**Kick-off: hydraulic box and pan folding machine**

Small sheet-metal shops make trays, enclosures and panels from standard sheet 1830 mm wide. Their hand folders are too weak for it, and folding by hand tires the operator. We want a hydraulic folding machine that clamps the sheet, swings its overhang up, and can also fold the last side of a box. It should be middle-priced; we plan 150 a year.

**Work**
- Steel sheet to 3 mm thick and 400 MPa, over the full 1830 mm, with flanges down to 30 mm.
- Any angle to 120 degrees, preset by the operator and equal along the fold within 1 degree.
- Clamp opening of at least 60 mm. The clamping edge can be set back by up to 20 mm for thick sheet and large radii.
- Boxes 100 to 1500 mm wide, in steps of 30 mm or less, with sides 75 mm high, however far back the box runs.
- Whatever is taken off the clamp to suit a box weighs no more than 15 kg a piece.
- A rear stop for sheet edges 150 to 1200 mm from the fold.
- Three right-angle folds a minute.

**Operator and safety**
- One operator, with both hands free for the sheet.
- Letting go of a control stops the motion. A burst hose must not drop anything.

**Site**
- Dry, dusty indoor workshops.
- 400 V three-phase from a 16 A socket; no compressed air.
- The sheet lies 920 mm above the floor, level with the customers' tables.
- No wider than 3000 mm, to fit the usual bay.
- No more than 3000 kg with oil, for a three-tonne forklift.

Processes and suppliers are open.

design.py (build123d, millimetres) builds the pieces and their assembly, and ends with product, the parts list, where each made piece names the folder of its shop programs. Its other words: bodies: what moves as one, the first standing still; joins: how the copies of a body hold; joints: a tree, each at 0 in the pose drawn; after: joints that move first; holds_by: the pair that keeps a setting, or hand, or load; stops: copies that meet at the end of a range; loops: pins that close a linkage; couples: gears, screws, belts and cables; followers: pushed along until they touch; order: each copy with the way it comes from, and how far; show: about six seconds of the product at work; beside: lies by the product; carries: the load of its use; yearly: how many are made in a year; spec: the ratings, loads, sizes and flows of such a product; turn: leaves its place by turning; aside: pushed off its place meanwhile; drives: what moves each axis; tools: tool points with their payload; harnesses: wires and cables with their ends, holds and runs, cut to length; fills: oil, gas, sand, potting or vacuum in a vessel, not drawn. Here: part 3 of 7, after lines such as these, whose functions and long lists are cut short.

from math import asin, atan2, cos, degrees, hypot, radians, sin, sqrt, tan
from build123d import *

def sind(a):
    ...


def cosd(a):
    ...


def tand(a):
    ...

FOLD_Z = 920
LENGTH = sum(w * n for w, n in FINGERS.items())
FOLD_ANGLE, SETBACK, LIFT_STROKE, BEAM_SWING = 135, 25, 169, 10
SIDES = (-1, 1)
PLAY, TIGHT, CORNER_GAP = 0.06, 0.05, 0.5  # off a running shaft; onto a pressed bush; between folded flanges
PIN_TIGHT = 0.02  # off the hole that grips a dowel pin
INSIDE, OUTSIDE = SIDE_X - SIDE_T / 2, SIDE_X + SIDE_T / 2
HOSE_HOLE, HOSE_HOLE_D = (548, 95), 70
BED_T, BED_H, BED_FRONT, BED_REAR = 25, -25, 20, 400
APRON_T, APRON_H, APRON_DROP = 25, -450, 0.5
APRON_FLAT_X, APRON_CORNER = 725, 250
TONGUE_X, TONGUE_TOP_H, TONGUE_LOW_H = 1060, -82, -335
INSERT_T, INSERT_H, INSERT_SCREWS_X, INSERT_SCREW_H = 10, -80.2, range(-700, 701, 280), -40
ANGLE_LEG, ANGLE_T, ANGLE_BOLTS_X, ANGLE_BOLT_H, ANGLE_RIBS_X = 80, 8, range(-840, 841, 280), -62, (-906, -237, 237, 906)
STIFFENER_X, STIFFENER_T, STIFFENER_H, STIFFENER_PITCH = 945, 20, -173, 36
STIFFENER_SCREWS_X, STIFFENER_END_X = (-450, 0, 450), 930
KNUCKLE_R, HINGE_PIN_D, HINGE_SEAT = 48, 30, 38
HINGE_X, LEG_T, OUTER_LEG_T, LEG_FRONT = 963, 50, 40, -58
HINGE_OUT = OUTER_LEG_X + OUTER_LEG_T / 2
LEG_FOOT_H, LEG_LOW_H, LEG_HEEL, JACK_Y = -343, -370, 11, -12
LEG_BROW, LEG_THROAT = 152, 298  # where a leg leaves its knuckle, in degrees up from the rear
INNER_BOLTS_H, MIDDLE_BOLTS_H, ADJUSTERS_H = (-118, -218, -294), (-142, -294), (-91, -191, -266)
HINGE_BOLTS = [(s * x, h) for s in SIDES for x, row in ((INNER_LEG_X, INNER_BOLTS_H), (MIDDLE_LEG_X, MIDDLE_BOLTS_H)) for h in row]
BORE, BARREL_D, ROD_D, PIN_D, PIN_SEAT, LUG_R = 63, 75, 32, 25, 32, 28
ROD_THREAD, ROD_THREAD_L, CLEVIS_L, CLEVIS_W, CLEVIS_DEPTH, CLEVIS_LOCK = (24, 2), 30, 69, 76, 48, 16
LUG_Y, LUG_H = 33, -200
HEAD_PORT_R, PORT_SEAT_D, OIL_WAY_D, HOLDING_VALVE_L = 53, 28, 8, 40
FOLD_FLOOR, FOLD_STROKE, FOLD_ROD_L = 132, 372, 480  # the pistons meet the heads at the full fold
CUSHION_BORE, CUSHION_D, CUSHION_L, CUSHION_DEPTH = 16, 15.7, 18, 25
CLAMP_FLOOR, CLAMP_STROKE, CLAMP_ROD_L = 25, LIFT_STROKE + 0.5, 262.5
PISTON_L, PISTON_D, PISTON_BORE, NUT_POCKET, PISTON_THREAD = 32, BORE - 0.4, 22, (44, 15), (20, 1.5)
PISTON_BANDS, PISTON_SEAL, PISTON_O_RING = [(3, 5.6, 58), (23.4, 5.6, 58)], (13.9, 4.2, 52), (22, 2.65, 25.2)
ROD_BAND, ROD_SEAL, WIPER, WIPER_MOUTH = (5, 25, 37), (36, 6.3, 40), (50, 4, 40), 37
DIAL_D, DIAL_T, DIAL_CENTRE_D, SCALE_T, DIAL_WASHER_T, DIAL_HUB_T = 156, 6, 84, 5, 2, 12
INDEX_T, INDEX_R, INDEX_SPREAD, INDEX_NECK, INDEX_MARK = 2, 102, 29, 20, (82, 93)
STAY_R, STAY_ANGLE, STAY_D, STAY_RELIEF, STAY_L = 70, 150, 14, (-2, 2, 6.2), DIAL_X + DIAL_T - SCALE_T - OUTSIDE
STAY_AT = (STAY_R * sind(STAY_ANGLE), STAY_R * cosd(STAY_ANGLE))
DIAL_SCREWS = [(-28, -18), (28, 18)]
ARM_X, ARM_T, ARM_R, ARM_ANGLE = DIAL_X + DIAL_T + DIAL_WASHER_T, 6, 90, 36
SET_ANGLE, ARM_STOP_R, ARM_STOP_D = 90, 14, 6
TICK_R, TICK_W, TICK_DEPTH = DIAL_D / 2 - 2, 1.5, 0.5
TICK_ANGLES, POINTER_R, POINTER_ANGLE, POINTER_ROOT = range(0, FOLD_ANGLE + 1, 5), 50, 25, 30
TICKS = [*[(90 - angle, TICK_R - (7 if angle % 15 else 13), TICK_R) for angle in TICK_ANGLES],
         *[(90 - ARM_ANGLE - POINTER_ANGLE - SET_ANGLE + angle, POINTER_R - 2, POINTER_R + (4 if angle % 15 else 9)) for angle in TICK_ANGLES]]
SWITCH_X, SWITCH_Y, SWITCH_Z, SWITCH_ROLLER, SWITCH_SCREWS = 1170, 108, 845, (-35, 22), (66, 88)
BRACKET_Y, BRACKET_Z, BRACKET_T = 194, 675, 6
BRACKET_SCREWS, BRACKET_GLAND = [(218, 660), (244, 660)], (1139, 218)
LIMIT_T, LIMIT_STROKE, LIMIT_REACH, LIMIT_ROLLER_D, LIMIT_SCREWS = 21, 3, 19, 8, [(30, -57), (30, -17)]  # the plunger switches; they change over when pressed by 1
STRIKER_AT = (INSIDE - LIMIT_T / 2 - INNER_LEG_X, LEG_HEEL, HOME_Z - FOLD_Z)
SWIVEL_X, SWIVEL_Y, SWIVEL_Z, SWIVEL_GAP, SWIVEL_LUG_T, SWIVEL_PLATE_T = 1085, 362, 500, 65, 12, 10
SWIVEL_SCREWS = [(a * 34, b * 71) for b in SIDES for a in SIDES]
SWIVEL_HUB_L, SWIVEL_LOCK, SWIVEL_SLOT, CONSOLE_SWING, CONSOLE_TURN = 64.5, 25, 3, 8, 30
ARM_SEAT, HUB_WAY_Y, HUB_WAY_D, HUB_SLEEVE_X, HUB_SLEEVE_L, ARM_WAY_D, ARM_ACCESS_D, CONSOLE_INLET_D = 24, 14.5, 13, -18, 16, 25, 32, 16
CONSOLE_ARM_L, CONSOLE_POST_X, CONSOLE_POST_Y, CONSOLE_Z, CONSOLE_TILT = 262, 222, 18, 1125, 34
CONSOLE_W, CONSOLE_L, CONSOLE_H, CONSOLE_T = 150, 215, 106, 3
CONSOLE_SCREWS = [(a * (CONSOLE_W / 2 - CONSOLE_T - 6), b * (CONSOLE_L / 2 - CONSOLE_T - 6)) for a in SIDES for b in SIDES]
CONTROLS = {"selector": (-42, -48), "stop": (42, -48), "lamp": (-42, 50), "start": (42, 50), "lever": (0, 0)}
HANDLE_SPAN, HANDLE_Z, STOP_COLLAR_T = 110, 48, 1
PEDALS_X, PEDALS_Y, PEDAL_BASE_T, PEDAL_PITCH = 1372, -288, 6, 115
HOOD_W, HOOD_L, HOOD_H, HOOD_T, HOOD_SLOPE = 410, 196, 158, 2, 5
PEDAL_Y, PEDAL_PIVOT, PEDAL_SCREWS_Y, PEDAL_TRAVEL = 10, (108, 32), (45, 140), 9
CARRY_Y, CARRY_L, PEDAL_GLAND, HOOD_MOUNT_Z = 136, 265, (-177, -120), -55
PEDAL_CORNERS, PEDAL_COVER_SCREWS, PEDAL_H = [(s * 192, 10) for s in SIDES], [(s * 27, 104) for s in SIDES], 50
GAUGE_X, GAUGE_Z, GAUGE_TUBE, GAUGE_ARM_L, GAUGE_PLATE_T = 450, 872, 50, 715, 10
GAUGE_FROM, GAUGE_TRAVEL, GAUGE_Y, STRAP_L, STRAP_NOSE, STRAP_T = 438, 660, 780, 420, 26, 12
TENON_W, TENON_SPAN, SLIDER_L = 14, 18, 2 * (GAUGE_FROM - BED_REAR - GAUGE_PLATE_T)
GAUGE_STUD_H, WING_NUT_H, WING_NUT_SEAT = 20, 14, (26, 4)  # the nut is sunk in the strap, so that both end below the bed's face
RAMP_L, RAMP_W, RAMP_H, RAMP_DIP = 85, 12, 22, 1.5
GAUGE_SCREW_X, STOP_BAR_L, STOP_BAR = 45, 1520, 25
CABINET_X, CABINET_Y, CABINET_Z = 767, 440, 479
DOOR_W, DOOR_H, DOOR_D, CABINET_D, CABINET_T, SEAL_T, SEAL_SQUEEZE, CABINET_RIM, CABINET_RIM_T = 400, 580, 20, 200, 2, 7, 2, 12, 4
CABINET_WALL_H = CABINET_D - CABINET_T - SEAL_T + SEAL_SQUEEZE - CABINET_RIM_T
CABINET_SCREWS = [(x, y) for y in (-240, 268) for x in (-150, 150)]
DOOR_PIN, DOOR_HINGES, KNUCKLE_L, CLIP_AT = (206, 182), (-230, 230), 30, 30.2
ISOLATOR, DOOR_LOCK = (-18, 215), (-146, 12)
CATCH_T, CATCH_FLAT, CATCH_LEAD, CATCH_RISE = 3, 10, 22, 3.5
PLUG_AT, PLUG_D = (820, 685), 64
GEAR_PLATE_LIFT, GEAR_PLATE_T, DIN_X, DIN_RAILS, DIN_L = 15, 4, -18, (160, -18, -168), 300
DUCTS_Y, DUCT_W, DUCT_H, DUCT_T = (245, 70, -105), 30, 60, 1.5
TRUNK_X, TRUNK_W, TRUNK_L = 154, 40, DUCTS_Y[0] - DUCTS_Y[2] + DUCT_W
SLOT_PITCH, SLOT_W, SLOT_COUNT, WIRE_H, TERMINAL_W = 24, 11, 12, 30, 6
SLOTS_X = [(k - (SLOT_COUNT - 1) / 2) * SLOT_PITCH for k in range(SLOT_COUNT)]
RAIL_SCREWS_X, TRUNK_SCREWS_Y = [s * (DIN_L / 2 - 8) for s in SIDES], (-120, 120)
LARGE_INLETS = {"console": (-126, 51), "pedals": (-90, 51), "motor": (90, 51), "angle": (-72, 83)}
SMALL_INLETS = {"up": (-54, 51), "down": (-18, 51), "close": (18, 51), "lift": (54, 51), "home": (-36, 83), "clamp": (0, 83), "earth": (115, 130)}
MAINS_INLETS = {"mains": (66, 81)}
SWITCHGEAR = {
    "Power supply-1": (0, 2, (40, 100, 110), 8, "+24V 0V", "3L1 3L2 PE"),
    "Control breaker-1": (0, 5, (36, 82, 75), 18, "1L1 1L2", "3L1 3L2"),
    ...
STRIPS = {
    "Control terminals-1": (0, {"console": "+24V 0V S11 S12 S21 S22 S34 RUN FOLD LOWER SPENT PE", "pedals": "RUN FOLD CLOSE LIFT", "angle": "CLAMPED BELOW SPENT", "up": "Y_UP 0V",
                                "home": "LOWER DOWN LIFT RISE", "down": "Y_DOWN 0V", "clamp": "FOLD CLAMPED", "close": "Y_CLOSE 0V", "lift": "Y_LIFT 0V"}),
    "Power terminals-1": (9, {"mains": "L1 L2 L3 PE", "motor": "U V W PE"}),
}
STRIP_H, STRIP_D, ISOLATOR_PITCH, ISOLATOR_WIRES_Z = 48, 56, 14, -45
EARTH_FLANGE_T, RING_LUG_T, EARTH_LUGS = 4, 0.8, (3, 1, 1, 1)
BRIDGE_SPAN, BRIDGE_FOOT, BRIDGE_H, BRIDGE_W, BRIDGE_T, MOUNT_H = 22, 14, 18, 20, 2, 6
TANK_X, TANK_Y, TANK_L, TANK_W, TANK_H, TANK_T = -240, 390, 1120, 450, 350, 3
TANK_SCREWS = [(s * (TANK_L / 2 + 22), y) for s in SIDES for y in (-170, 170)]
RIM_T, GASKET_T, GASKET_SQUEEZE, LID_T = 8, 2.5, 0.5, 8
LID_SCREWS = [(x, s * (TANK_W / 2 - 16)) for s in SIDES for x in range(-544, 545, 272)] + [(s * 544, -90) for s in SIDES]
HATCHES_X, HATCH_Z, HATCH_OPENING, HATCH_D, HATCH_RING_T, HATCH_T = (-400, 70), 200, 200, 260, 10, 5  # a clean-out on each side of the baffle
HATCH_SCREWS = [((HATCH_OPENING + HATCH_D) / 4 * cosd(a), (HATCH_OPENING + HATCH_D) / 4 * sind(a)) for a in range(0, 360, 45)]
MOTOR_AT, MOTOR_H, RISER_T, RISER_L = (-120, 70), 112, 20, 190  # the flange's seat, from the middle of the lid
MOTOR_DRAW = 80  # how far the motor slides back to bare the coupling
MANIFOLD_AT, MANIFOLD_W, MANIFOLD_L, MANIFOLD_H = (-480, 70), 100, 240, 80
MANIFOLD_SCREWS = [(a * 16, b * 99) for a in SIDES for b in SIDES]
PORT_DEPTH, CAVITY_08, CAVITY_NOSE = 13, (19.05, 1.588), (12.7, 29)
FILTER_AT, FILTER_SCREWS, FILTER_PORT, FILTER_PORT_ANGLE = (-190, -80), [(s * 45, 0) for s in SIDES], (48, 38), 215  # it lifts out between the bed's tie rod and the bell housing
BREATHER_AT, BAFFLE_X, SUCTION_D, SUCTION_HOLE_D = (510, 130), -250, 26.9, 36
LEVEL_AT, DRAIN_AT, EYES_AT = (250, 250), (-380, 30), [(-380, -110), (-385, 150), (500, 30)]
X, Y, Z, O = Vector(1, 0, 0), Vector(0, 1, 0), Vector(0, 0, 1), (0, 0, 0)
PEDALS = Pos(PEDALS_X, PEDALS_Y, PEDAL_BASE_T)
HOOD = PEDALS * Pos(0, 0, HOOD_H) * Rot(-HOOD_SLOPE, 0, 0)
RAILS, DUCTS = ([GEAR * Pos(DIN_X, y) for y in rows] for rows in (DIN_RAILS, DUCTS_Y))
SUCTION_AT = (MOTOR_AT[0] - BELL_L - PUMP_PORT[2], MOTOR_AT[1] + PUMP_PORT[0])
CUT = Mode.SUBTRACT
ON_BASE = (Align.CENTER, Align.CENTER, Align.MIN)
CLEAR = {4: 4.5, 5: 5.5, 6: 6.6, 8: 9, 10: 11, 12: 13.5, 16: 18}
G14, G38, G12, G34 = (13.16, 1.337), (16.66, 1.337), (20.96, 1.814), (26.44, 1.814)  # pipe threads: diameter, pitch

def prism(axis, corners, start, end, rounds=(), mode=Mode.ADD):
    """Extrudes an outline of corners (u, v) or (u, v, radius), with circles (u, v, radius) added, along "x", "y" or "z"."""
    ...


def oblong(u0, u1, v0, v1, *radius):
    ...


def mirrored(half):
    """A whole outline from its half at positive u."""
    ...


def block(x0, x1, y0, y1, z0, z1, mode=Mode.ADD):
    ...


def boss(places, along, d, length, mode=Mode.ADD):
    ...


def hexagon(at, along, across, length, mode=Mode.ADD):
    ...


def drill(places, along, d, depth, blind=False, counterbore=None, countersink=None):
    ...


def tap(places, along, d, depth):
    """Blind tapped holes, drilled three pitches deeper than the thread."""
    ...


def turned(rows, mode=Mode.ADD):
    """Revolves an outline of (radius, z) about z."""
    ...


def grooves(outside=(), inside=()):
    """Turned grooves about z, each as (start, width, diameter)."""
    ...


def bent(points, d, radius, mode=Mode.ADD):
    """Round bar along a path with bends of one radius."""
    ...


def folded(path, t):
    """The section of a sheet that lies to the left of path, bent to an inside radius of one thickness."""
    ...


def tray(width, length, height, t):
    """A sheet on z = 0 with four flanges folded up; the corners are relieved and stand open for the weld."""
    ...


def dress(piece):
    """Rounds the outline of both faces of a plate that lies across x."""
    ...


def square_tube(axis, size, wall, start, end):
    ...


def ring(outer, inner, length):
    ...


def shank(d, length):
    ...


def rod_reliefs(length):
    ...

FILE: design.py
def piston_rod(length, cushion=0):
    """From the shoulder that the clevis seats on; the cone behind the piston's seat leads the seals on. The cushion spigot throttles the oil out of the base at the end of the stroke."""
    r, seat, nut_end, eye_end = (ROD_D - PLAY) / 2, (PISTON_BORE - 0.04) / 2, PISTON_THREAD[0] / 2, ROD_THREAD[0] / 2
    step, shoulder = NUT_POCKET[1] + 1 - length, PISTON_L - length
    with BuildPart() as piece:
        turned([(0, -length), (nut_end - 1.2, -length), (nut_end, 1.2 - length), (nut_end, step), (seat - 0.5, step), (seat, step + 1.5), (seat, shoulder), (r - 1, shoulder), (r, shoulder + 4),
                (r, -1), (r - 0.5, 0), (eye_end, 0), (eye_end, ROD_THREAD_L - 1.5), (eye_end - 1.5, ROD_THREAD_L), (0, ROD_THREAD_L)])
        grooves(rod_reliefs(length))
        if cushion:
            tip = -length - cushion
            turned([(0, tip), (CUSHION_D / 2 - 1, tip), (CUSHION_D / 2, tip + 3), (CUSHION_D / 2, -length), (0, -length)])
    return piece.part


def make_fold_rod():
    return piston_rod(FOLD_ROD_L, CUSHION_L)


def make_clamp_rod():
    return piston_rod(CLAMP_ROD_L)


def guide_band(outer, inner, width):
    """A strip of bearing tape, laid round in its groove with a gap at the ends."""
    with BuildPart() as piece:
        turned(oblong(inner / 2, outer / 2, 0, width - 0.2))
        block(0, outer, -1, 1, 0, width, CUT)
    return piece.part


def make_piston_seal():
    root, width = PISTON_SEAL[2] / 2, PISTON_SEAL[1] - 0.2
    with BuildPart() as piece:
        turned([(root, 0), (BORE / 2 - 0.3, 0), (BORE / 2 + 0.7, 1), (BORE / 2 + 0.7, width - 1), (BORE / 2 - 0.3, width), (root, width)])
    return piece.part


def make_rod_seal():
    """A U-cup; its lips face the oil."""
    r, root, width = ROD_D / 2, ROD_SEAL[2] / 2, ROD_SEAL[1]
    with BuildPart() as piece:
        turned([(r - 0.6, 1.2), (r, 0.6), (r + 1, 0.6), (r + 2, 3), (root - 1, 0.6), (root, 0.6), (root, width), (r, width)])
    return piece.part


def make_rod_wiper():
    r, root, width = ROD_D / 2, WIPER[2] / 2, WIPER[1]
    with BuildPart() as piece:
        turned([(r + 0.8, 0), (root, 0), (root, width), (r + 2.3, width), (r + 0.8, 7), (r - 0.6, 7), (r + 0.8, 3)])
    return piece.part


def make_holding_valve():
    """It screws into the cylinder's port, lets oil in freely, and lets it out only above its setting: a burst hose drops nothing."""
    with BuildPart() as piece:
        boss([O], -Z, G38[0], 11)
        hexagon(O, Z, 24, HOLDING_VALVE_L)
        drill([Z * HOLDING_VALVE_L], -Z, OIL_WAY_D, HOLDING_VALVE_L + 11, counterbore=(G38[0], PORT_DEPTH))
    return piece.part


def cartridge(head, body, stem):
    """A valve for cavity 08: the heights of its hexagon, its body and its setting screw."""
    nose, r = CAVITY_NOSE[0] / 2 - 0.02, CAVITY_08[0] / 2
    with BuildPart() as piece:
        turned([(0, 2 - CAVITY_NOSE[1]), (nose, 2 - CAVITY_NOSE[1]), (nose, -PORT_DEPTH), (r, -PORT_DEPTH), (r, body), (5, body), (5, stem), (0, stem)])
        hexagon(O, Z, 24, head)
    return piece.part


def make_cushion_valve():
    """Its check valve lets oil in past the cushion spigot; its needle sets the speed of the last of the way home"""
    return cartridge(8, 14, 24)


def make_banjo():
    """A G3/8 banjo with its hollow bolt and the hose's ferrule, which points along y."""
    with BuildPart() as piece:
        turned([(0, -11), (G38[0] / 2, -11), (G38[0] / 2, 0), (14, 0), (14, 24), (0, 24)])
        hexagon((0, 0, 24), Z, 22, 8)
        boss([(0, 0, 12)], Y, 14, 30)
        boss([(0, 26, 12)], Y, 22, 34)
        drill([(0, 0, -11)], Z, 8, 28)
        drill([(0, 0, 12)], Y, 7, 60)
    return piece.part


def make_hose_elbow():
    """A G3/8 swept elbow; it leaves the port along x and turns up."""
    with BuildPart() as piece:
        path = [(-11, 0, 0), (52, 0, 0), (52, 0, 62)]
        bent(path, 13, 20)
        boss([(-11, 0, 0)], X, G38[0], 11)
        hexagon(O, X, 22, 22)
        boss([(52, 0, 28)], Z, 22, 34)
        bent(path, 8, 20, CUT)
    return piece.part


def make_hose_end():
    """A straight G3/8 adaptor with the hose's nut and ferrule."""
    with BuildPart() as piece:
        turned([(0, -11), (G38[0] / 2, -11), (G38[0] / 2, 20), (11, 20), (11, 48), (0, 48)])
        hexagon(O, Z, 22, 16)
        Hole(4)
    return piece.part


# ---------------------------------------------------------------- apron and hinges
def stiffener_screws(columns, y):
    return [(x, y, STIFFENER_H + s * STIFFENER_PITCH) for x in columns for s in SIDES]


def make_apron_plate():
    centre = APRON_H + APRON_CORNER
    corner_x = APRON_FLAT_X + sqrt(APRON_CORNER**2 - (centre - TONGUE_LOW_H) ** 2)
    with BuildPart() as piece:
        with BuildSketch(Plane.XZ):
            with BuildLine():
                Polyline((0, -APRON_DROP), (LENGTH / 2, -APRON_DROP), (LENGTH / 2, TONGUE_TOP_H), (TONGUE_X, TONGUE_TOP_H), (TONGUE_X, TONGUE_LOW_H), (corner_x, TONGUE_LOW_H))
                RadiusArc((corner_x, TONGUE_LOW_H), (APRON_FLAT_X, APRON_H), APRON_CORNER)
                Line((APRON_FLAT_X, APRON_H), (0, APRON_H))
                mirror(about=Plane.YZ)
            make_face()
        extrude(amount=APRON_T, dir=-Y)
        block(-TONGUE_X, TONGUE_X, -APRON_T, INSERT_T - APRON_T, INSERT_H, 0, CUT)  # the insert bar's rebate
        drill([(x, 0, ANGLE_BOLT_H) for x in ANGLE_BOLTS_X], -Y, 12, APRON_T)
        drill([(x, 0, INSERT_SCREW_H) for x in INSERT_SCREWS_X] + [(x, 0, STIFFENER_H) for x in STIFFENER_SCREWS_X] + stiffener_screws([s * STIFFENER_END_X for s in SIDES], 0), -Y, 10, APRON_T)
        drill(stiffener_screws(STIFFENER_SCREWS_X, -APRON_T), Y, CLEAR[12], APRON_T, counterbore=(20, 13))
        drill([(x, 0, h) for x, h in HINGE_BOLTS], -Y, 16, APRON_T)
    return piece.part


def make_apron_stiffener():
    with BuildPart() as piece:
        block(-STIFFENER_X, STIFFENER_X, 0, STIFFENER_T, STIFFENER_H - 50, STIFFENER_H + 50)
        drill(stiffener_screws(STIFFENER_SCREWS_X, 0), Y, 12, STIFFENER_T)
        drill(stiffener_screws([s * STIFFENER_END_X for s in SIDES], 0), Y, CLEAR[10], STIFFENER_T)
    return piece.part


def make_insert_bar():
    with BuildPart() as piece:
        block(-LENGTH / 2, LENGTH / 2, 0, INSERT_T, INSERT_H, -APRON_DROP)
        drill([(x, 0, ANGLE_BOLT_H) for x in ANGLE_BOLTS_X], Y, CLEAR[12], INSERT_T)
        drill([(x, 0, INSERT_SCREW_H) for x in INSERT_SCREWS_X], Y, CLEAR[10], INSERT_T, countersink=22.4)
    return piece.part


def make_angle_bar():
    a, t = ANGLE_LEG, ANGLE_T
    with BuildPart() as piece:
        prism("x", [(0, 0), (-a, 0), (-a, -t), (-t, -t), (-t, -a), (0, -a)], -LENGTH / 2, LENGTH / 2)
        drill([(x, 0, ANGLE_BOLT_H + APRON_DROP) for x in ANGLE_BOLTS_X], -Y, CLEAR[12], t)
    return piece.part


def make_angle_rib():
    a = ANGLE_LEG - ANGLE_T - 2
    with BuildPart() as piece:
        prism("x", [(0, 0), (-a, 0), (-a, -4), (-4, -a), (0, -a)], -4, 4)
    return piece.part


def leg_outline(top):
    """A hinge leg lies on the apron's tongue, and its foot reaches under it."""
    return top + [(-APRON_T, LEG_FOOT_H, 4), (LEG_HEEL, LEG_FOOT_H, 4), (LEG_HEEL, LEG_LOW_H, 4), (LEG_FRONT, LEG_LOW_H, 8)]


def knuckle_tangent(angle, y, radius):
    """A point on the knuckle, and the rounded corner at y that its tangent runs to."""
    return [(KNUCKLE_R * cosd(angle), KNUCKLE_R * sind(angle)), (y, (KNUCKLE_R - y * cosd(angle)) / sind(angle), radius)]


LEG_NECK = [*knuckle_tangent(LEG_BROW, LEG_FRONT, 10)[::-1], (0, 0), *knuckle_tangent(LEG_THROAT, -APRON_T, 10)]


def make_inner_hinge_leg():
    with BuildPart() as piece:
        prism("x", leg_outline(LEG_NECK), -LEG_T / 2, LEG_T / 2, rounds=[(0, 0, KNUCKLE_R)])
        dress(piece)
        drill([(-LEG_T / 2, 0, 0)], X, HINGE_PIN_D, LEG_T)
        drill([(0, -APRON_T, h) for h in INNER_BOLTS_H], -Y, 20, -LEG_FRONT)
        drill([(0, -APRON_T, h) for h in ADJUSTERS_H], -Y, 12, -LEG_FRONT)
        drill([(0, JACK_Y, LEG_LOW_H)], Z, 16, LEG_FOOT_H - LEG_LOW_H)
        tap([STRIKER_AT], -Y, 6, 27)  # a screw in the heel is set to press the home switch as the pistons bottom
        drill([STRIKER_AT], -Y, 11, 10)
    return piece.part


def make_middle_hinge_leg():
    with BuildPart() as piece:
        prism("x", leg_outline([(LEG_FRONT, -75), (-APRON_T, -75)]), -LEG_T / 2, LEG_T / 2)
        drill([(0, -APRON_T, h) for h in MIDDLE_BOLTS_H], -Y, 20, -LEG_FRONT)
    return piece.part


def make_outer_hinge_leg():
    t = OUTER_LEG_T / 2
    lug = [(-APRON_T, LUG_H + LUG_R, 6), (LUG_Y, LUG_H + LUG_R), (LUG_Y, LUG_H - LUG_R), (-APRON_T, LUG_H - LUG_R, 6)]
    with BuildPart() as piece:
        prism("x", leg_outline(LEG_NECK + lug), -t, t, rounds=[(0, 0, KNUCKLE_R), (LUG_Y, LUG_H, LUG_R)])
        dress(piece)
        drill([(-t, 0, 0)], X, HINGE_PIN_D, OUTER_LEG_T)
        drill([(-t, LUG_Y, LUG_H)], X, PIN_SEAT, OUTER_LEG_T)
        drill([O], -Y, 8, -LEG_FRONT)
        tap([(t, *p) for p in DIAL_SCREWS], -X, 6, 15)
    return piece.part


def make_hinge_pin():
    r, length = (HINGE_PIN_D - PLAY) / 2, HINGE_OUT - HINGE_X - 3
    with BuildPart() as piece:
        turned([(0, 0), (r - 1, 0), (r, 1), (r, length - 1), (r - 1, length), (0, length)])
        tap([(0, 0, length)], -Z, 10, 16)  # for a puller
        drill([O], Z, 5, 5, blind=True)  # centre hole
    return piece.part


# ---------------------------------------------------------------- angle dial and switches
def make_dial_hub():
    with BuildPart() as piece:
        boss([O], X, 90, DIAL_HUB_T)
        drill([O], X, 10, DIAL_HUB_T)
        drill([(0, *p) for p in DIAL_SCREWS], X, CLEAR[6], DIAL_HUB_T)
    return piece.part


def index_sector(t):
    prism("x", mirrored([(INDEX_R * tand(INDEX_SPREAD), INDEX_R + 1)]) + [(0, 0)], 0, t)
    boss([O], X, 2 * INDEX_R, t, Mode.INTERSECT)
    drill([O], X, DIAL_D + 2, t)


def make_index_arm():
    """It carries the index behind the dial, and stops short of the dial's stay"""
    with BuildPart() as piece:
        index_sector(INDEX_T)
        prism("x", oblong(-INDEX_NECK, 0, 0, DIAL_D / 2 + 5), 0, INDEX_T, rounds=[(0, 0, 45)])
        drill([O], X, CLEAR[10], INDEX_T)
        drill([(0, *p) for p in DIAL_SCREWS], X, CLEAR[6], INDEX_T)
    return piece.part


def make_dial_index():
    """It swings with the apron round the dial, flush with the scale."""
    with BuildPart() as piece:
        index_sector(DIAL_T)
        with BuildSketch(Plane.YZ.offset(DIAL_T)):
            SlotCenterPoint((0, sum(INDEX_MARK) / 2), (0, INDEX_MARK[1]), TICK_W)
        extrude(amount=-TICK_DEPTH, mode=CUT)
    return piece.part


def make_dial_centre():
    with BuildPart() as piece:
        boss([O], X, DIAL_CENTRE_D - 1, DIAL_T)
        drill([O], X, CLEAR[10], DIAL_T)
        with BuildSketch(Plane.YZ):  # the arm's stop pin runs in it, so that no setting lies beyond the scale
            with BuildLine(mode=Mode.PRIVATE):
                arc = CenterArc(O, ARM_STOP_R, 90 - ARM_ANGLE - SET_ANGLE, FOLD_ANGLE)
            SlotArc(arc, ARM_STOP_D + 0.2)
        extrude(amount=DIAL_T, dir=X, mode=CUT)
        drill([(DIAL_T, *DIAL_SCREWS[0])], -X, CLEAR[6], DIAL_T)
        drill([(DIAL_T, *DIAL_SCREWS[1])], -X, CLEAR[6], DIAL_T, countersink=13.45)
    return piece.part


def make_dial_stay():
    """It holds the dial still, from the side plate"""
    with BuildPart() as piece:
        turned([*shank(8, 12), (4, 0), (STAY_D / 2, 0), (STAY_D / 2, STAY_L), (0, STAY_L)])
        grooves([STAY_RELIEF])
        tap([Z * STAY_L], -Z, 5, 10)
    return piece.part


def make_dial():
    with BuildPart() as piece:
        boss([X * DIAL_T], -X, DIAL_D, SCALE_T)
        drill([O], X, DIAL_CENTRE_D, DIAL_T)
        drill([(DIAL_T, *STAY_AT)], -X, CLEAR[5], DIAL_T, countersink=11.2)
        with BuildSketch(Plane.YZ.offset(DIAL_T)):
            for angle, inner, outer in TICKS:
                with PolarLocations((inner + outer) / 2, 1, angle):
                    SlotOverall(outer - inner, TICK_W)
        extrude(amount=-TICK_DEPTH, mode=CUT)
    return piece.part


def make_dial_arm():
    with BuildPart() as piece:
        prism("x", mirrored([(16, 0), (12, ARM_R)]), 0, ARM_T, rounds=[(0, 0, 17), (0, ARM_R, 12.5)])
        prism("x", [(0, 0), (POINTER_R * sind(POINTER_ANGLE), POINTER_R * cosd(POINTER_ANGLE)), (0, POINTER_ROOT)], 0, ARM_T)  # the pointer, on its rear edge
        drill([O], X, 10.1, ARM_T)
        drill([(0, 0, ARM_R)], X, 10 - PIN_TIGHT, ARM_T)
        drill([(0, 0, ARM_STOP_R)], X, ARM_STOP_D - PIN_TIGHT, ARM_T)
    return piece.part


def make_dial_knob():
    with BuildPart() as piece:
        turned([*shank(10, 30), (5, 0), (13, 0), (13, 16), (23, 21), (23, 34), (18, 39), (0, 39)])
        with PolarLocations(28, 7):
            Cylinder(8, 80, mode=CUT)
    return piece.part


def make_switch_bracket():
    """A gusset with a stay, standing out from the side plate."""
    reach = SWITCH_X - OUTSIDE
    with BuildPart() as piece:
        prism("y", [(BRACKET_T, -42), (reach, -6), (reach, 2), (88, 2), (reach, 78), (reach, 132), (58, 2), (BRACKET_T, 2)], 0, BRACKET_T)
    return piece.part


def make_switch_bracket_foot():
    with BuildPart() as piece:
        block(0, BRACKET_T, 0, 64, -42, 2)
        drill([(0, y - BRACKET_Y, z - BRACKET_Z) for y, z in BRACKET_SCREWS], X, CLEAR[8], BRACKET_T)
    return piece.part


def make_gland_tab():
    with BuildPart() as piece:
        prism("z", mirrored([(16, BRACKET_Y + BRACKET_T - BRACKET_GLAND[1]), (16, 16, 8)]), 0, BRACKET_T)
        drill([O], Z, 16, BRACKET_T)
    return piece.part


def make_switch_upright():
    front, low = BRACKET_Y - SWITCH_Y, BRACKET_Z - SWITCH_Z - 6
    with BuildPart() as piece:
        prism("x", [(front, low), (front + 40, low, 8), (front + 40, 15), (56, 15), (56, -15), (front, -15)], 0, BRACKET_T)
        drill([(0, y, 0) for y in SWITCH_SCREWS], X, CLEAR[5], BRACKET_T)
    return piece.part


def make_angle_switch():
    with BuildPart() as piece:
        block(-25, 0, 12, 97, -14, 14)
        block(-24, -2, -11, 12, -11, 11)
        boss([(-12.5, 97, 0)], Y, 16, 16)
        drill([(-24, 0, 0)], X, 7, 12)
        drill([(0, y, 0) for y in SWITCH_SCREWS], -X, 5, 12)
    return piece.part


def make_angle_switch_lever():
    y, z = SWITCH_ROLLER
    with BuildPart() as piece:
        boss([(-26, 0, 0)], X, 6.95, 14)
        boss([(-34, 0, 0)], X, 18, 9.9)
        prism("x", [(3, 5), (y + 2, z + 4), (y - 2, z - 4), (-3, -5)], -34, -31)
        boss([(-34, y, z)], X, 17, 11)
    return piece.part


def make_limit_switch():
    x = -LIMIT_T / 2
    with BuildPart() as piece:
        block(-LIMIT_T, 0, 0, 40, -70, 10)
        boss([(x, 0, 0)], -Y, 14, 8)
        drill([(x, -8, 0)], Y, 8, 10)
        boss([(x, -LIMIT_STROKE, 0)], Y, 11, LIMIT_STROKE + 4, CUT)
        drill([(0, *p) for p in LIMIT_SCREWS], -X, CLEAR[4], LIMIT_T)
    return piece.part


def make_limit_plunger():
    """Its roller stands pressed: by the hinge's striker while the apron is down, by the shaft's cam while the beam is clamped."""
    axle = LIMIT_REACH - LIMIT_ROLLER_D / 2
    with BuildPart() as piece:
        boss([(-LIMIT_T / 2, 0, 0)], -Y, 7.9, axle)
        boss([(-LIMIT_T / 2 - 2, -axle, 0)], X, LIMIT_ROLLER_D, 4)
        boss([(-LIMIT_T / 2, 0, 0)], Y, 10.8, 2)
    return piece.part


# ---------------------------------------------------------------- console
def make_swivel_plate():
    """One stands above and one below the console cable's grommet."""
    with BuildPart() as piece:
        prism("x", oblong(-50, 50, SWIVEL_GAP / 2, 88, 4), 0, SWIVEL_PLATE_T)
        drill([O], X, HOSE_HOLE_D + 10, SWIVEL_PLATE_T)
        drill([(0, *p) for p in SWIVEL_SCREWS[2:]], X, CLEAR[10], SWIVEL_PLATE_T)
    return piece.part


def make_swivel_lug():
    with BuildPart() as piece:
        prism("z", oblong(OUTSIDE + SWIVEL_PLATE_T - SWIVEL_X, 0, -40, 40), 0, SWIVEL_LUG_T, rounds=[(0, 0, 40)])
        split(bisect_by=Plane.YZ.offset(OUTSIDE + SWIVEL_PLATE_T - SWIVEL_X))
        drill([O], Z, 12, SWIVEL_LUG_T)
        drill([(SWIVEL_LOCK, 0, 0)], Z, 10, SWIVEL_LUG_T)
    return piece.part


def make_swivel_hub():
    with BuildPart() as piece:
        boss([(0, 0, -SWIVEL_GAP / 2)], Z, 70, SWIVEL_HUB_L)
        Hole(6.05)
        block(ARM_SEAT, 35, -35, 35, -25, 25, CUT)  # the arm's seat
        drill([(ARM_SEAT, HUB_WAY_Y, 0)], -X, HUB_WAY_D, 70)  # the cable's way
        with BuildSketch(Plane.XY.offset(SWIVEL_HUB_L - SWIVEL_GAP / 2)):  # the lock screw's tip runs in it and ends the swing
            with BuildLine(mode=Mode.PRIVATE):
                arc = CenterArc(O, SWIVEL_LOCK, -CONSOLE_SWING - CONSOLE_TURN, 2 * CONSOLE_TURN)
            SlotArc(arc, 10.2)
        extrude(amount=-SWIVEL_SLOT, mode=CUT)
    return piece.part


def make_console_arm():
    with BuildPart() as piece:
        square_tube("x", 50, 3, ARM_SEAT, CONSOLE_ARM_L - 3)
        drill([(CONSOLE_POST_X, 0, 0)], Z, ARM_WAY_D, 25)
        drill([(CONSOLE_POST_X, 0, 0)], -Z, ARM_ACCESS_D, 25)  # through it the fitter turns the cable up into the post
    return piece.part


def make_arm_cap():
    with BuildPart() as piece:
        prism("x", oblong(-25, 25, -25, 25, 4), -3, 0)
    return piece.part


def make_console_post():
    length = CONSOLE_Z - SWIVEL_Z - 25
    with BuildPart() as piece:
        square_tube("z", 40, 3, 0, length + 30)
        split(bisect_by=Plane(Pos(0, 0, length) * Rot(CONSOLE_TILT, 0, 0)), keep=Keep.BOTTOM)
    return piece.part


def make_console_box():
    with BuildPart() as piece:
        tray(CONSOLE_W, CONSOLE_L, CONSOLE_H - CONSOLE_T, CONSOLE_T)
        drill([(0, CONSOLE_POST_Y, 0)], Z, CONSOLE_INLET_D, CONSOLE_T)
        drill([(CONSOLE_W / 2, s * HANDLE_SPAN / 2, HANDLE_Z) for s in SIDES], -X, CLEAR[6], CONSOLE_T)
    return piece.part


def make_console_corner():
    with BuildPart() as piece:
        block(-6, 6, -6, 6, -12, 0)
        Hole(2)
    return piece.part


def make_console_panel():
    with BuildPart() as piece:
        prism("z", oblong(-CONSOLE_W / 2, CONSOLE_W / 2, -CONSOLE_L / 2, CONSOLE_L / 2, 2), -CONSOLE_T, 0)
        drill([(*p, 0) for p in CONTROLS.values()], -Z, 22.5, CONSOLE_T)  # 22 hole
        for x, y in CONTROLS.values():
            block(x - 1.6, x + 1.6, y, y + 12.85, -CONSOLE_T, 0, CUT)
        drill([(*p, 0) for p in CONSOLE_SCREWS], -Z, CLEAR[4], CONSOLE_T)
    return piece.part


def make_console_handle():
    y = HANDLE_SPAN / 2
    with BuildPart() as piece:
        bent([(0, -y, 0), (50, -y, 0), (50, y, 0), (0, y, 0)], 18, 14)
        drill([(0, -y, 0), (0, y, 0)], X, 6, 14)
    return piece.part


def control(head, seat=0):
    """A 22 device: its head above the panel, its threaded barrel and contacts below."""
    turned([(0, -48), (10, -48), (10, -16), (11, -16), (11, seat), (14.5, seat), *head])


def make_selector():
    with BuildPart() as piece:
        control([(14.5, 10), (12, 13), (0, 13)])
        prism("x", mirrored([(13, 13), (12, 28, 3)]), -4, 4)
    return piece.part


def make_stop_button():
    with BuildPart() as piece:
        control([(14.5, 14), (10, 14), (10, 22), (20, 24), (20, 32), (14, 36), (0, 37)], STOP_COLLAR_T)
    return piece.part


def make_lamp():
    with BuildPart() as piece:
        control([(14.5, 6), (13, 15), (9, 17), (0, 17)])
    return piece.part


def make_start_button():
    with BuildPart() as piece:
        control([(14.5, 12), (11, 12), (11, 15), (14, 15), (14, 19), (0, 20)])
    return piece.part


def make_jog_lever():
    with BuildPart() as piece:
        control([(14.5, 10), (11, 12), (11, 18), (9, 19), (9, 26), (7.5, 27), (7, 34), (3, 36), (3, 50), (5, 52), (5, 66), (0, 67)])
    return piece.part


# ---------------------------------------------------------------- pedal unit
def make_pedal_base():
    with BuildPart() as piece:
        prism("z", oblong(-HOOD_W / 2 - 7, HOOD_W / 2 + 7, -7, HOOD_L + 7, 5), -PEDAL_BASE_T, 0)
        drill([(k * PEDAL_PITCH, PEDAL_Y + y, -PEDAL_BASE_T) for k in (-1, 0, 1) for y in PEDAL_SCREWS_Y], Z, CLEAR[5], PEDAL_BASE_T, countersink=11.2)
        drill([(*p, 0) for p in PEDAL_CORNERS], -Z, 5, PEDAL_BASE_T)
    return piece.part

def make_pedal_hood():
    """The roof lies on z = 0, with both sides and the back folded down."""
    w, t, low = HOOD_W / 2, HOOD_T, -HOOD_H - 5
    with BuildPart() as piece:
        prism("y", folded([(w, low), (w, 0), (-w, 0), (-w, low)], t), 0, HOOD_L - 2 * t)
        prism("x", folded([(HOOD_L, low), (HOOD_L, 0), (0, 0)], t), 2 * t - w, w - 2 * t)
        block(t + CORNER_GAP - w, w - t - CORNER_GAP, HOOD_L - t, HOOD_L, low, -3 * t)
        for s in SIDES:
            block(s * w, s * (w - t), 0, HOOD_L, low, -3 * t)
        split(bisect_by=Plane(HOOD.inverse() * PEDALS))
        prism("x", [(0, -3 * t), (0, low), (-(low + 3 * t) * tand(HOOD_SLOPE), low)], -w, w, mode=CUT)
        drill([(0, CARRY_Y, 0)], -Z, CLEAR[12], t)
        drill([(PEDAL_GLAND[0], HOOD_L, PEDAL_GLAND[1])], -Y, 16.5, t)
    return piece.part


def make_pedal_divider():
    with BuildPart() as piece:
        prism("x", [(0, 0), (110, 0), (110, 46, 10), (0, 46, 10)], -2, 2)
    return piece.part


def make_carrying_rod():
    with BuildPart() as piece:
        turned([*shank(12, 15), (6, CARRY_L - 0.5), (5.5, CARRY_L), (0, CARRY_L)])
    return piece.part


def make_ball_knob():
    with BuildPart() as piece:
        Sphere(20)
        split(bisect_by=Plane.XY.offset(-17))
        drill([O], -Z, 12, 20)
    return piece.part


def make_foot_switch():
    with BuildPart() as piece:
        block(-38, 38, 0, 165, 0, 7)
        block(-35, 35, 98, 165, 7, PEDAL_H)
        drill([(*p, PEDAL_H) for p in PEDAL_COVER_SCREWS], -Z, 4, 10)
        boss([(0, 45, 7)], Z, 16, 15)
        drill([(0, 14, 7)], -Z, CLEAR[5], 7, countersink=9)  # a spare fixing hole in the sole's toe
        drill([(-35, *PEDAL_PIVOT)], X, 6, 70)
        drill([(0, y, 0) for y in PEDAL_SCREWS_Y], Z, 5, 13)
    return piece.part


def make_foot_switch_cover():
    with BuildPart() as piece:
        prism("z", oblong(-34, 34, 99, 164, 3), PEDAL_H, PEDAL_H + 3)
        prism("z", oblong(-31, 31, 109, 163, 3), PEDAL_H, 89)
        drill([(*p, PEDAL_H) for p in PEDAL_COVER_SCREWS], Z, CLEAR[4], 3)
    return piece.part


def make_treadle():
    y, z = PEDAL_PIVOT
    with BuildPart() as piece:
        prism("z", [(-39, 0, 6), (39, 0, 6), (39, 94), (-39, 94)], 34, 41)
        for s in SIDES:
            prism("x", [(60, 34), (y, z - 8), (y, z + 8), (60, 40)], s * 37.1 - 1.9, s * 37.1 + 1.9, rounds=[(y, z, 9)])
        for x in (-24, -8, 8, 24):
            block(x - 4, x + 4, 6, 70, 41, 42.5)
        block(-39, 39, 82, 88, 41, 50)  # toe stop
        drill([(0, -3, 34)], Z, 16, 7)
        boss([(-36, y, z)], X, 5.9, 72)
    return piece.part


# ---------------------------------------------------------------- back gauge
def make_gauge_plate():
    with BuildPart() as piece:
        prism("y", oblong(-65, 65, -35, FOLD_Z + BED_H - GAUGE_Z, 3), 0, GAUGE_PLATE_T)
        drill([(s * GAUGE_SCREW_X, 0, FOLD_Z + BED_H - BED_T / 2 - GAUGE_Z) for s in SIDES], Y, CLEAR[10], GAUGE_PLATE_T)
    return piece.part


def make_gauge_arm():
    with BuildPart() as piece:
        square_tube("y", GAUGE_TUBE, 3, GAUGE_PLATE_T, GAUGE_PLATE_T + GAUGE_ARM_L)
        with BuildSketch():  # open to the front, for the ramp's tip
            SlotCenterPoint((0, 0), (0, GAUGE_FROM + GAUGE_TRAVEL + TENON_SPAN / 2 - BED_REAR), TENON_W + 0.3)
        extrude(amount=GAUGE_TUBE, mode=CUT)
    return piece.part


def make_gauge_slider():
    """It runs inside the arm; its tenon reaches through the slot into the strap"""
    with BuildPart() as piece:
        Box(GAUGE_TUBE - 6.6, SLIDER_L, 12, align=(Align.CENTER, Align.CENTER, Align.MAX))
        chamfer(piece.edges().filter_by(Axis.Y).group_by(Axis.Z)[-1], 1)
        with BuildSketch():
            SlotCenterToCenter(TENON_SPAN, TENON_W, rotation=90)
        extrude(amount=8)
        Hole(4)
    return piece.part


def make_gauge_strap():
    """Pointing back, it gauges 845 to 1505 from the fold line, or 635 to 1295 with the bar in its middle hole; turned round on its tenon, 120 to 570, or 215 to 780."""
    with BuildPart() as piece:
        block(-20, 20, -STRAP_NOSE, STRAP_L + STOP_BAR / 2, 0, STRAP_T)
        with BuildSketch():
            SlotCenterToCenter(TENON_SPAN, TENON_W + 0.2, rotation=90)
        extrude(amount=STRAP_T, mode=CUT)
        drill([Z * STRAP_T], -Z, *WING_NUT_SEAT)
        drill([(0, STRAP_L / 2, 0), (0, STRAP_L, 0)], Z, CLEAR[8], STRAP_T, countersink=17.95)
    return piece.part


def make_gauge_ramp():
    """Its tip runs in the arm's slot; it lifts a sagging sheet over the strap's end and the wing nut"""
    with BuildPart() as piece:
        prism("x", [(0, -RAMP_DIP), (0, RAMP_H), (-6, RAMP_H), (-RAMP_L, 1 - RAMP_DIP), (-RAMP_L, -RAMP_DIP)], -RAMP_W / 2, RAMP_W / 2)
    return piece.part


def make_stop_bar():
    with BuildPart() as piece:
        Box(STOP_BAR_L, STOP_BAR, STOP_BAR, align=ON_BASE)
        tap([(s * GAUGE_X, 0, 0) for s in SIDES], Z, 8, 17)
    return piece.part


def make_wing_nut():
    with BuildPart() as piece:
        Cone(9, 7, 7, align=ON_BASE)
        for s in SIDES:
            prism("y", [(s * 5, 1), (s * 12, 4), (s * 16, WING_NUT_H - 2), (s * 11, WING_NUT_H), (s * 5, 7)], -1.5, 1.5)
        Hole(4)
    return piece.part


# ---------------------------------------------------------------- cabinet
def make_cabinet_rail():
    with BuildPart() as piece:
        block(CABINET_X - INSIDE, 180, -25, 25, -15, 0)
        drill([(x, 0, 0) for x, _ in CABINET_SCREWS[:2]], -Z, 8, 15)
    return piece.part


def make_cabinet():
    with BuildPart() as piece:
        tray(DOOR_W - 6, DOOR_H - 6, CABINET_WALL_H, CABINET_T)
        drill([(*p, 0) for p in CABINET_SCREWS], Z, CLEAR[8], CABINET_T)
        for d, inlets in ((20.5, MAINS_INLETS), (16.5, LARGE_INLETS), (12.5, SMALL_INLETS)):
            drill([(x, 3 - DOOR_H / 2, z) for x, z in inlets.values()], Y, d, CABINET_T)
    return piece.part


def make_cabinet_door():
    """Its face lies on z = 0; it hangs turned over about x."""
    with BuildPart() as piece:
        tray(DOOR_W, DOOR_H, DOOR_D, CABINET_T)
        drill([(x, -y, 0) for x, y in (ISOLATOR, DOOR_LOCK)], Z, 22.5, CABINET_T)
    return piece.part


def make_cabinet_rim():
    w, h = DOOR_W / 2 - 3, DOOR_H / 2 - 3
    with BuildPart() as piece:
        prism("z", oblong(-w, w, -h, h), 0, CABINET_RIM_T)
        prism("z", oblong(CABINET_RIM - w, w - CABINET_RIM, CABINET_RIM - h, h - CABINET_RIM, 4), 0, CABINET_RIM_T, mode=CUT)
    return piece.part


def make_door_seal():
    """The cabinet's rim presses into it."""
    w, h = DOOR_W / 2 - 4, DOOR_H / 2 - 4
    with BuildPart() as piece:
        block(-w, w, -h, h, -SEAL_T, 0)
        block(10 - w, w - 10, 10 - h, h - 10, -SEAL_T, 0, CUT)
    return piece.part


def make_door_pintle():
    with BuildPart() as piece:
        boss([O], -Y, 12, KNUCKLE_L)
        boss([O], Y, 5.9, CLIP_AT)
        boss([Y * CLIP_AT], Y, 5, 0.8)  # groove for DIN 6799 5
        boss([Y * (CLIP_AT + 0.8)], Y, 5.9, 2)
        prism("y", [(-9, -22), (-9, -9), (-3, 0), (3, -3), (-5, -22)], -KNUCKLE_L, 0)
    return piece.part


def make_door_knuckle():
    with BuildPart() as piece:
        boss([O], Y, 12, KNUCKLE_L)
        block(-6, -3.5, 0, KNUCKLE_L, 0, 14)
        drill([O], Y, 6, KNUCKLE_L)
    return piece.part


def make_hinge_clip():
    with BuildPart() as piece:
        Cylinder(5.5, 0.7, align=ON_BASE)
        Hole(2.5)
        block(0, 6, -2.1, 2.1, 0, 0.7, CUT)
    return piece.part


def make_door_lock():
    with BuildPart() as piece:
        prism("z", oblong(-13, 13, -19, 66, 3), 0, 4)
        boss([O], -Z, 22, 18)
        Hole(6)
    return piece.part


def make_door_lock_spindle():
    with BuildPart() as piece:
        turned([(0, -18.05), (5.95, -18.05), (5.95, 4.05), (9, 4.05), (9, 7), (0, 7)])
        block(-4, 4, -4, 4, -21.5, 0)
        block(-1, 1, -6, 6, 5, 7, CUT)
        drill([(0, 0, -21.5)], Z, 6, 14)
    return piece.part


def make_door_lock_cam():
    with BuildPart() as piece:
        prism("z", oblong(-9, 9, -9, 42, 4), -22, -18.05)
        block(-4.02, 4.02, -4.02, 4.02, -22, 0, CUT)
    return piece.part


def make_door_catch():
    """The lock's cam rides down its bent lead-in and draws the door onto its seal"""
    with BuildPart() as piece:
        prism("x", folded([(-20, 0), (CATCH_FLAT, 0), (CATCH_FLAT + CATCH_LEAD, CATCH_RISE)], CATCH_T), 0, 18)
    return piece.part


def make_isolator():
    with BuildPart() as piece:
        prism("z", oblong(-32, 32, -32, 32, 4), 0, 8)
        boss([O], -Z, 22, 14)
        Hole(4)
    return piece.part


def make_isolator_knob():
    with BuildPart() as piece:
        turned([(0, -14), (3.95, -14), (3.95, 8.05), (29, 8.05), (28, 20), (0, 20)])
        prism("z", oblong(-30, 30, -6, 6, 4), 20, 40)
    return piece.part


def make_isolator_block():
    with BuildPart() as piece:
        block(-26, 26, -30, 30, -70, -8)
        for s in SIDES:
            drill([(k * ISOLATOR_PITCH, s * 30, ISOLATOR_WIRES_Z) for k in (-1, 0, 1)], Y * -s, 5, 8)
            drill([(k * ISOLATOR_PITCH, s * 24, -70) for k in (-1, 0, 1)], Z, 6, 4)
        drill([O], -Z, 22, 14.5)
    return piece.part


def make_mains_plug():
    """IEC 60309, 16 A, three poles and earth; the cable enters at z = 0"""
    r = PLUG_D / 2
    with BuildPart() as piece:
        turned([(0, 0), (13, 0), (16, 3), (16, 22), (26, 40), (r, 70), (r, 94), (24.5, 94), (24.5, 131), (21.5, 131), (21.5, 94), (0, 94)])
        with Locations((0, 0, 94)):
            with PolarLocations(13.25, 4):
                Cylinder(2.5, 36, align=ON_BASE)
    return piece.part


def make_pillar():
    """It screws the cabinet to its rail and carries the gear plate."""
    with BuildPart() as piece:
        turned([*shank(8, 14), (4, 0), (0, 0)])
        hexagon(O, Z, 16, GEAR_PLATE_LIFT)
        drill([(0, 0, GEAR_PLATE_LIFT)], -Z, 8, 12)
    return piece.part


def make_gear_plate():
    with BuildPart() as piece:
        prism("z", oblong(-175, 175, -260, 278, 5), 0, GEAR_PLATE_T)
        drill([(*p, 0) for p in CABINET_SCREWS], Z, CLEAR[8], GEAR_PLATE_T)
        drill([(DIN_X + x, y, 0) for y in DIN_RAILS + DUCTS_Y for x in RAIL_SCREWS_X] + [(TRUNK_X, DUCTS_Y[1] + y, 0) for y in TRUNK_SCREWS_Y], Z, 4, GEAR_PLATE_T)
    return piece.part


def make_din_rail():
    with BuildPart() as piece:  # 35 x 7.5
        prism("x", mirrored([(13.5, 0), (13.5, 6.5), (17.5, 6.5), (17.5, 7.5), (12.5, 7.5), (12.5, 1)]), -DIN_L / 2, DIN_L / 2)
        drill([(x, 0, 0) for x in RAIL_SCREWS_X], Z, CLEAR[4], 1)
    return piece.part


def rail_device(width, height, depth, pitch, *poles):
    """Switchgear that snaps over a rail, with a row of screw terminals on a step at its top and at its bottom."""
    h, step = height / 2, 0.7 * depth
    with BuildPart() as piece:
        prism("x", mirrored([(17.6, 7.5), (17.6, 6.4), (17, 6.4), (18, 4), (h, 4), (h, step), (0.55 * h, step), (0.55 * h, depth)]), -width / 2, width / 2)
        for side, count in zip((1, -1), poles):
            row = [(k - (count - 1) / 2) * pitch for k in range(count)]
            drill([(x, side * h, WIRE_H) for x in row], Y * -side, 4, 8)
            drill([(x, side * (h - 5), step) for x in row], -Z, 4, 3)
    return piece.part


def switchgear(name):
    rail, slot, size, pitch, *rows = SWITCHGEAR[name]
    return RAILS[rail] * Pos(SLOTS_X[slot], 0) * rail_device(*size, pitch, *[len(row.split()) for row in rows])


def strip_nets(name):
    return " ".join(STRIPS[name][1].values()).split()


def on_strip(name, first, count):
    """The middle of so many terminals of a strip."""
    return RAILS[2] * Pos(SLOTS_X[STRIPS[name][0]] - SLOT_PITCH / 2 + (first + count / 2) * TERMINAL_W, 0)


def terminal_strip(name):
    count = len(strip_nets(name))
    return on_strip(name, 0, count) * rail_device(count * TERMINAL_W, STRIP_H, STRIP_D, TERMINAL_W, count, count)


def duct(width, length, screws, slots, gaps=()):
    """Slotted wiring duct along x; at each gap its fingers are broken out for a duct that joins it."""
    w = width / 2
    with BuildPart() as piece:
        prism("x", mirrored([(w, 0), (w, DUCT_H - 2), (w + 0.5, DUCT_H - 2), (w + 0.5, DUCT_H), (w - DUCT_T, DUCT_H), (w - DUCT_T, DUCT_T)]), -length / 2, length / 2)
        with Locations(*[(x, 0, 8) for x in slots]):
            Box(SLOT_W, 2 * width, DUCT_H, align=ON_BASE, mode=CUT)
        for x in gaps:
            block(x - DUCT_W, x + DUCT_W, 0, width, DUCT_T, DUCT_H, CUT)
        drill([(x, 0, 0) for x in screws], Z, CLEAR[4], DUCT_T)
    return piece.part


def duct_lid(width, length):
    w = width / 2
    with BuildPart() as piece:
        prism("x", mirrored([(w + 0.6, 0), (w + 0.6, -2.1), (w + 0.05, -2.1), (w + 0.6, -5), (w + 1.8, -5), (w + 1.8, DUCT_T)]), -length / 2, length / 2)
    return piece.part


def make_tie_mount():
    with BuildPart() as piece:
        prism("z", oblong(-14, 14, -14, 14, 2), 0, 2)
        block(-6, 6, -6, 6, 2, MOUNT_H)
        block(-6, 6, -3, 3, 2, MOUNT_H - 1.5, CUT)
    return piece.part


def make_earth_stud():
    with BuildPart() as piece:
        turned([(0, 0), (7, 0), (7, EARTH_FLANGE_T), (3, EARTH_FLANGE_T), (3, 14.5), (2.5, 15), (0, 15)])
    return piece.part


# ---------------------------------------------------------------- power unit
def make_tank_shell():
    w = TANK_W / 2
    with BuildPart() as piece:
        prism("x", folded([(-w, TANK_H), (-w, 0), (w, 0), (w, TANK_H)], TANK_T), TANK_T - TANK_L / 2, TANK_L / 2 - TANK_T)
        drill([(x, w, z) for x, z in (LEVEL_AT, DRAIN_AT)], -Y, 22, TANK_T)
        drill([(x, w, HATCH_Z) for x in HATCHES_X], -Y, HATCH_OPENING, TANK_T)
    return piece.part


def make_tank_end():
    """Its foot is folded out onto the bearer."""
    with BuildPart() as piece:
        prism("y", folded([(-TANK_T, TANK_H), (-TANK_T, 0), (40, 0)], TANK_T), -TANK_W / 2, TANK_W / 2)
        drill([(x - TANK_L / 2, y, 0) for x, y in TANK_SCREWS if x > 0], Z, CLEAR[10], TANK_T)
    return piece.part


def make_tank_baffle():
    w = TANK_W / 2 - TANK_T
    with BuildPart() as piece:
        prism("x", mirrored([(w - 50, 0), (w, 50), (w, 220)]), -TANK_T / 2, TANK_T / 2)
    return piece.part


def make_tank_boss():
    return ring(35, G12[0], 12)


def hatch_disc(t, hole, opening=0):
    with BuildPart() as piece:
        Cylinder(HATCH_D / 2, t, align=ON_BASE)
        if opening:
            Hole(opening / 2)
        drill([(*p, 0) for p in HATCH_SCREWS], Z, hole, t)
    return piece.part


def make_hatch_ring():
    """Welded to the tank's wall inside and out; the wall closes its tapped holes."""
    return hatch_disc(HATCH_RING_T, 8, HATCH_OPENING)


def make_hatch_gasket():
    return hatch_disc(GASKET_T, CLEAR[8], HATCH_OPENING)


def make_hatch_cover():
    """Behind it an arm reaches the tank's floor, and unscrews the strainer."""
    return hatch_disc(HATCH_T, CLEAR[8])


def lid_frame(t, hole):
    with BuildPart() as piece:
        prism("z", oblong(-TANK_L / 2, TANK_L / 2, -TANK_W / 2, TANK_W / 2), 0, t)
        prism("z", oblong(32 - TANK_L / 2, TANK_L / 2 - 32, 32 - TANK_W / 2, TANK_W / 2 - 32, 10), 0, t, mode=CUT)
        drill([(*p, 0) for p in LID_SCREWS], Z, hole, t)
    return piece.part


def make_tank_rim():
    return lid_frame(RIM_T, 8)


def make_tank_gasket():
    return lid_frame(GASKET_T, CLEAR[8])


def make_tank_lid():
    with BuildPart() as piece:
        prism("z", oblong(-TANK_L / 2, TANK_L / 2, -TANK_W / 2, TANK_W / 2, 4), -LID_T, 0)
        drill([(*p, 0) for p in LID_SCREWS], -Z, CLEAR[8], LID_T)
        drill([(MANIFOLD_AT[0] + x, MANIFOLD_AT[1] + y, 0) for x, y in MANIFOLD_SCREWS] + [(FILTER_AT[0] + x, FILTER_AT[1] + y, 0) for x, y in FILTER_SCREWS], -Z, 8, LID_T)
        drill([(*SUCTION_AT, 0)], -Z, SUCTION_HOLE_D, LID_T)
        drill([(*FILTER_AT, 0)], -Z, 66, LID_T)
        drill([(*BREATHER_AT, 0)], -Z, G34[0], LID_T)
        drill([(*p, 0) for p in EYES_AT], -Z, 10, LID_T)
    return piece.part


def make_motor_riser():
    """It runs on behind the motor's foot as a rail."""
    with BuildPart() as piece:
        block(-RISER_L / 2, RISER_L / 2 + MOTOR_DRAW, -25, 25, 0, RISER_T)
        drill([(s * 70, 0, 0) for s in SIDES], Z, 10, RISER_T)
    return piece.part
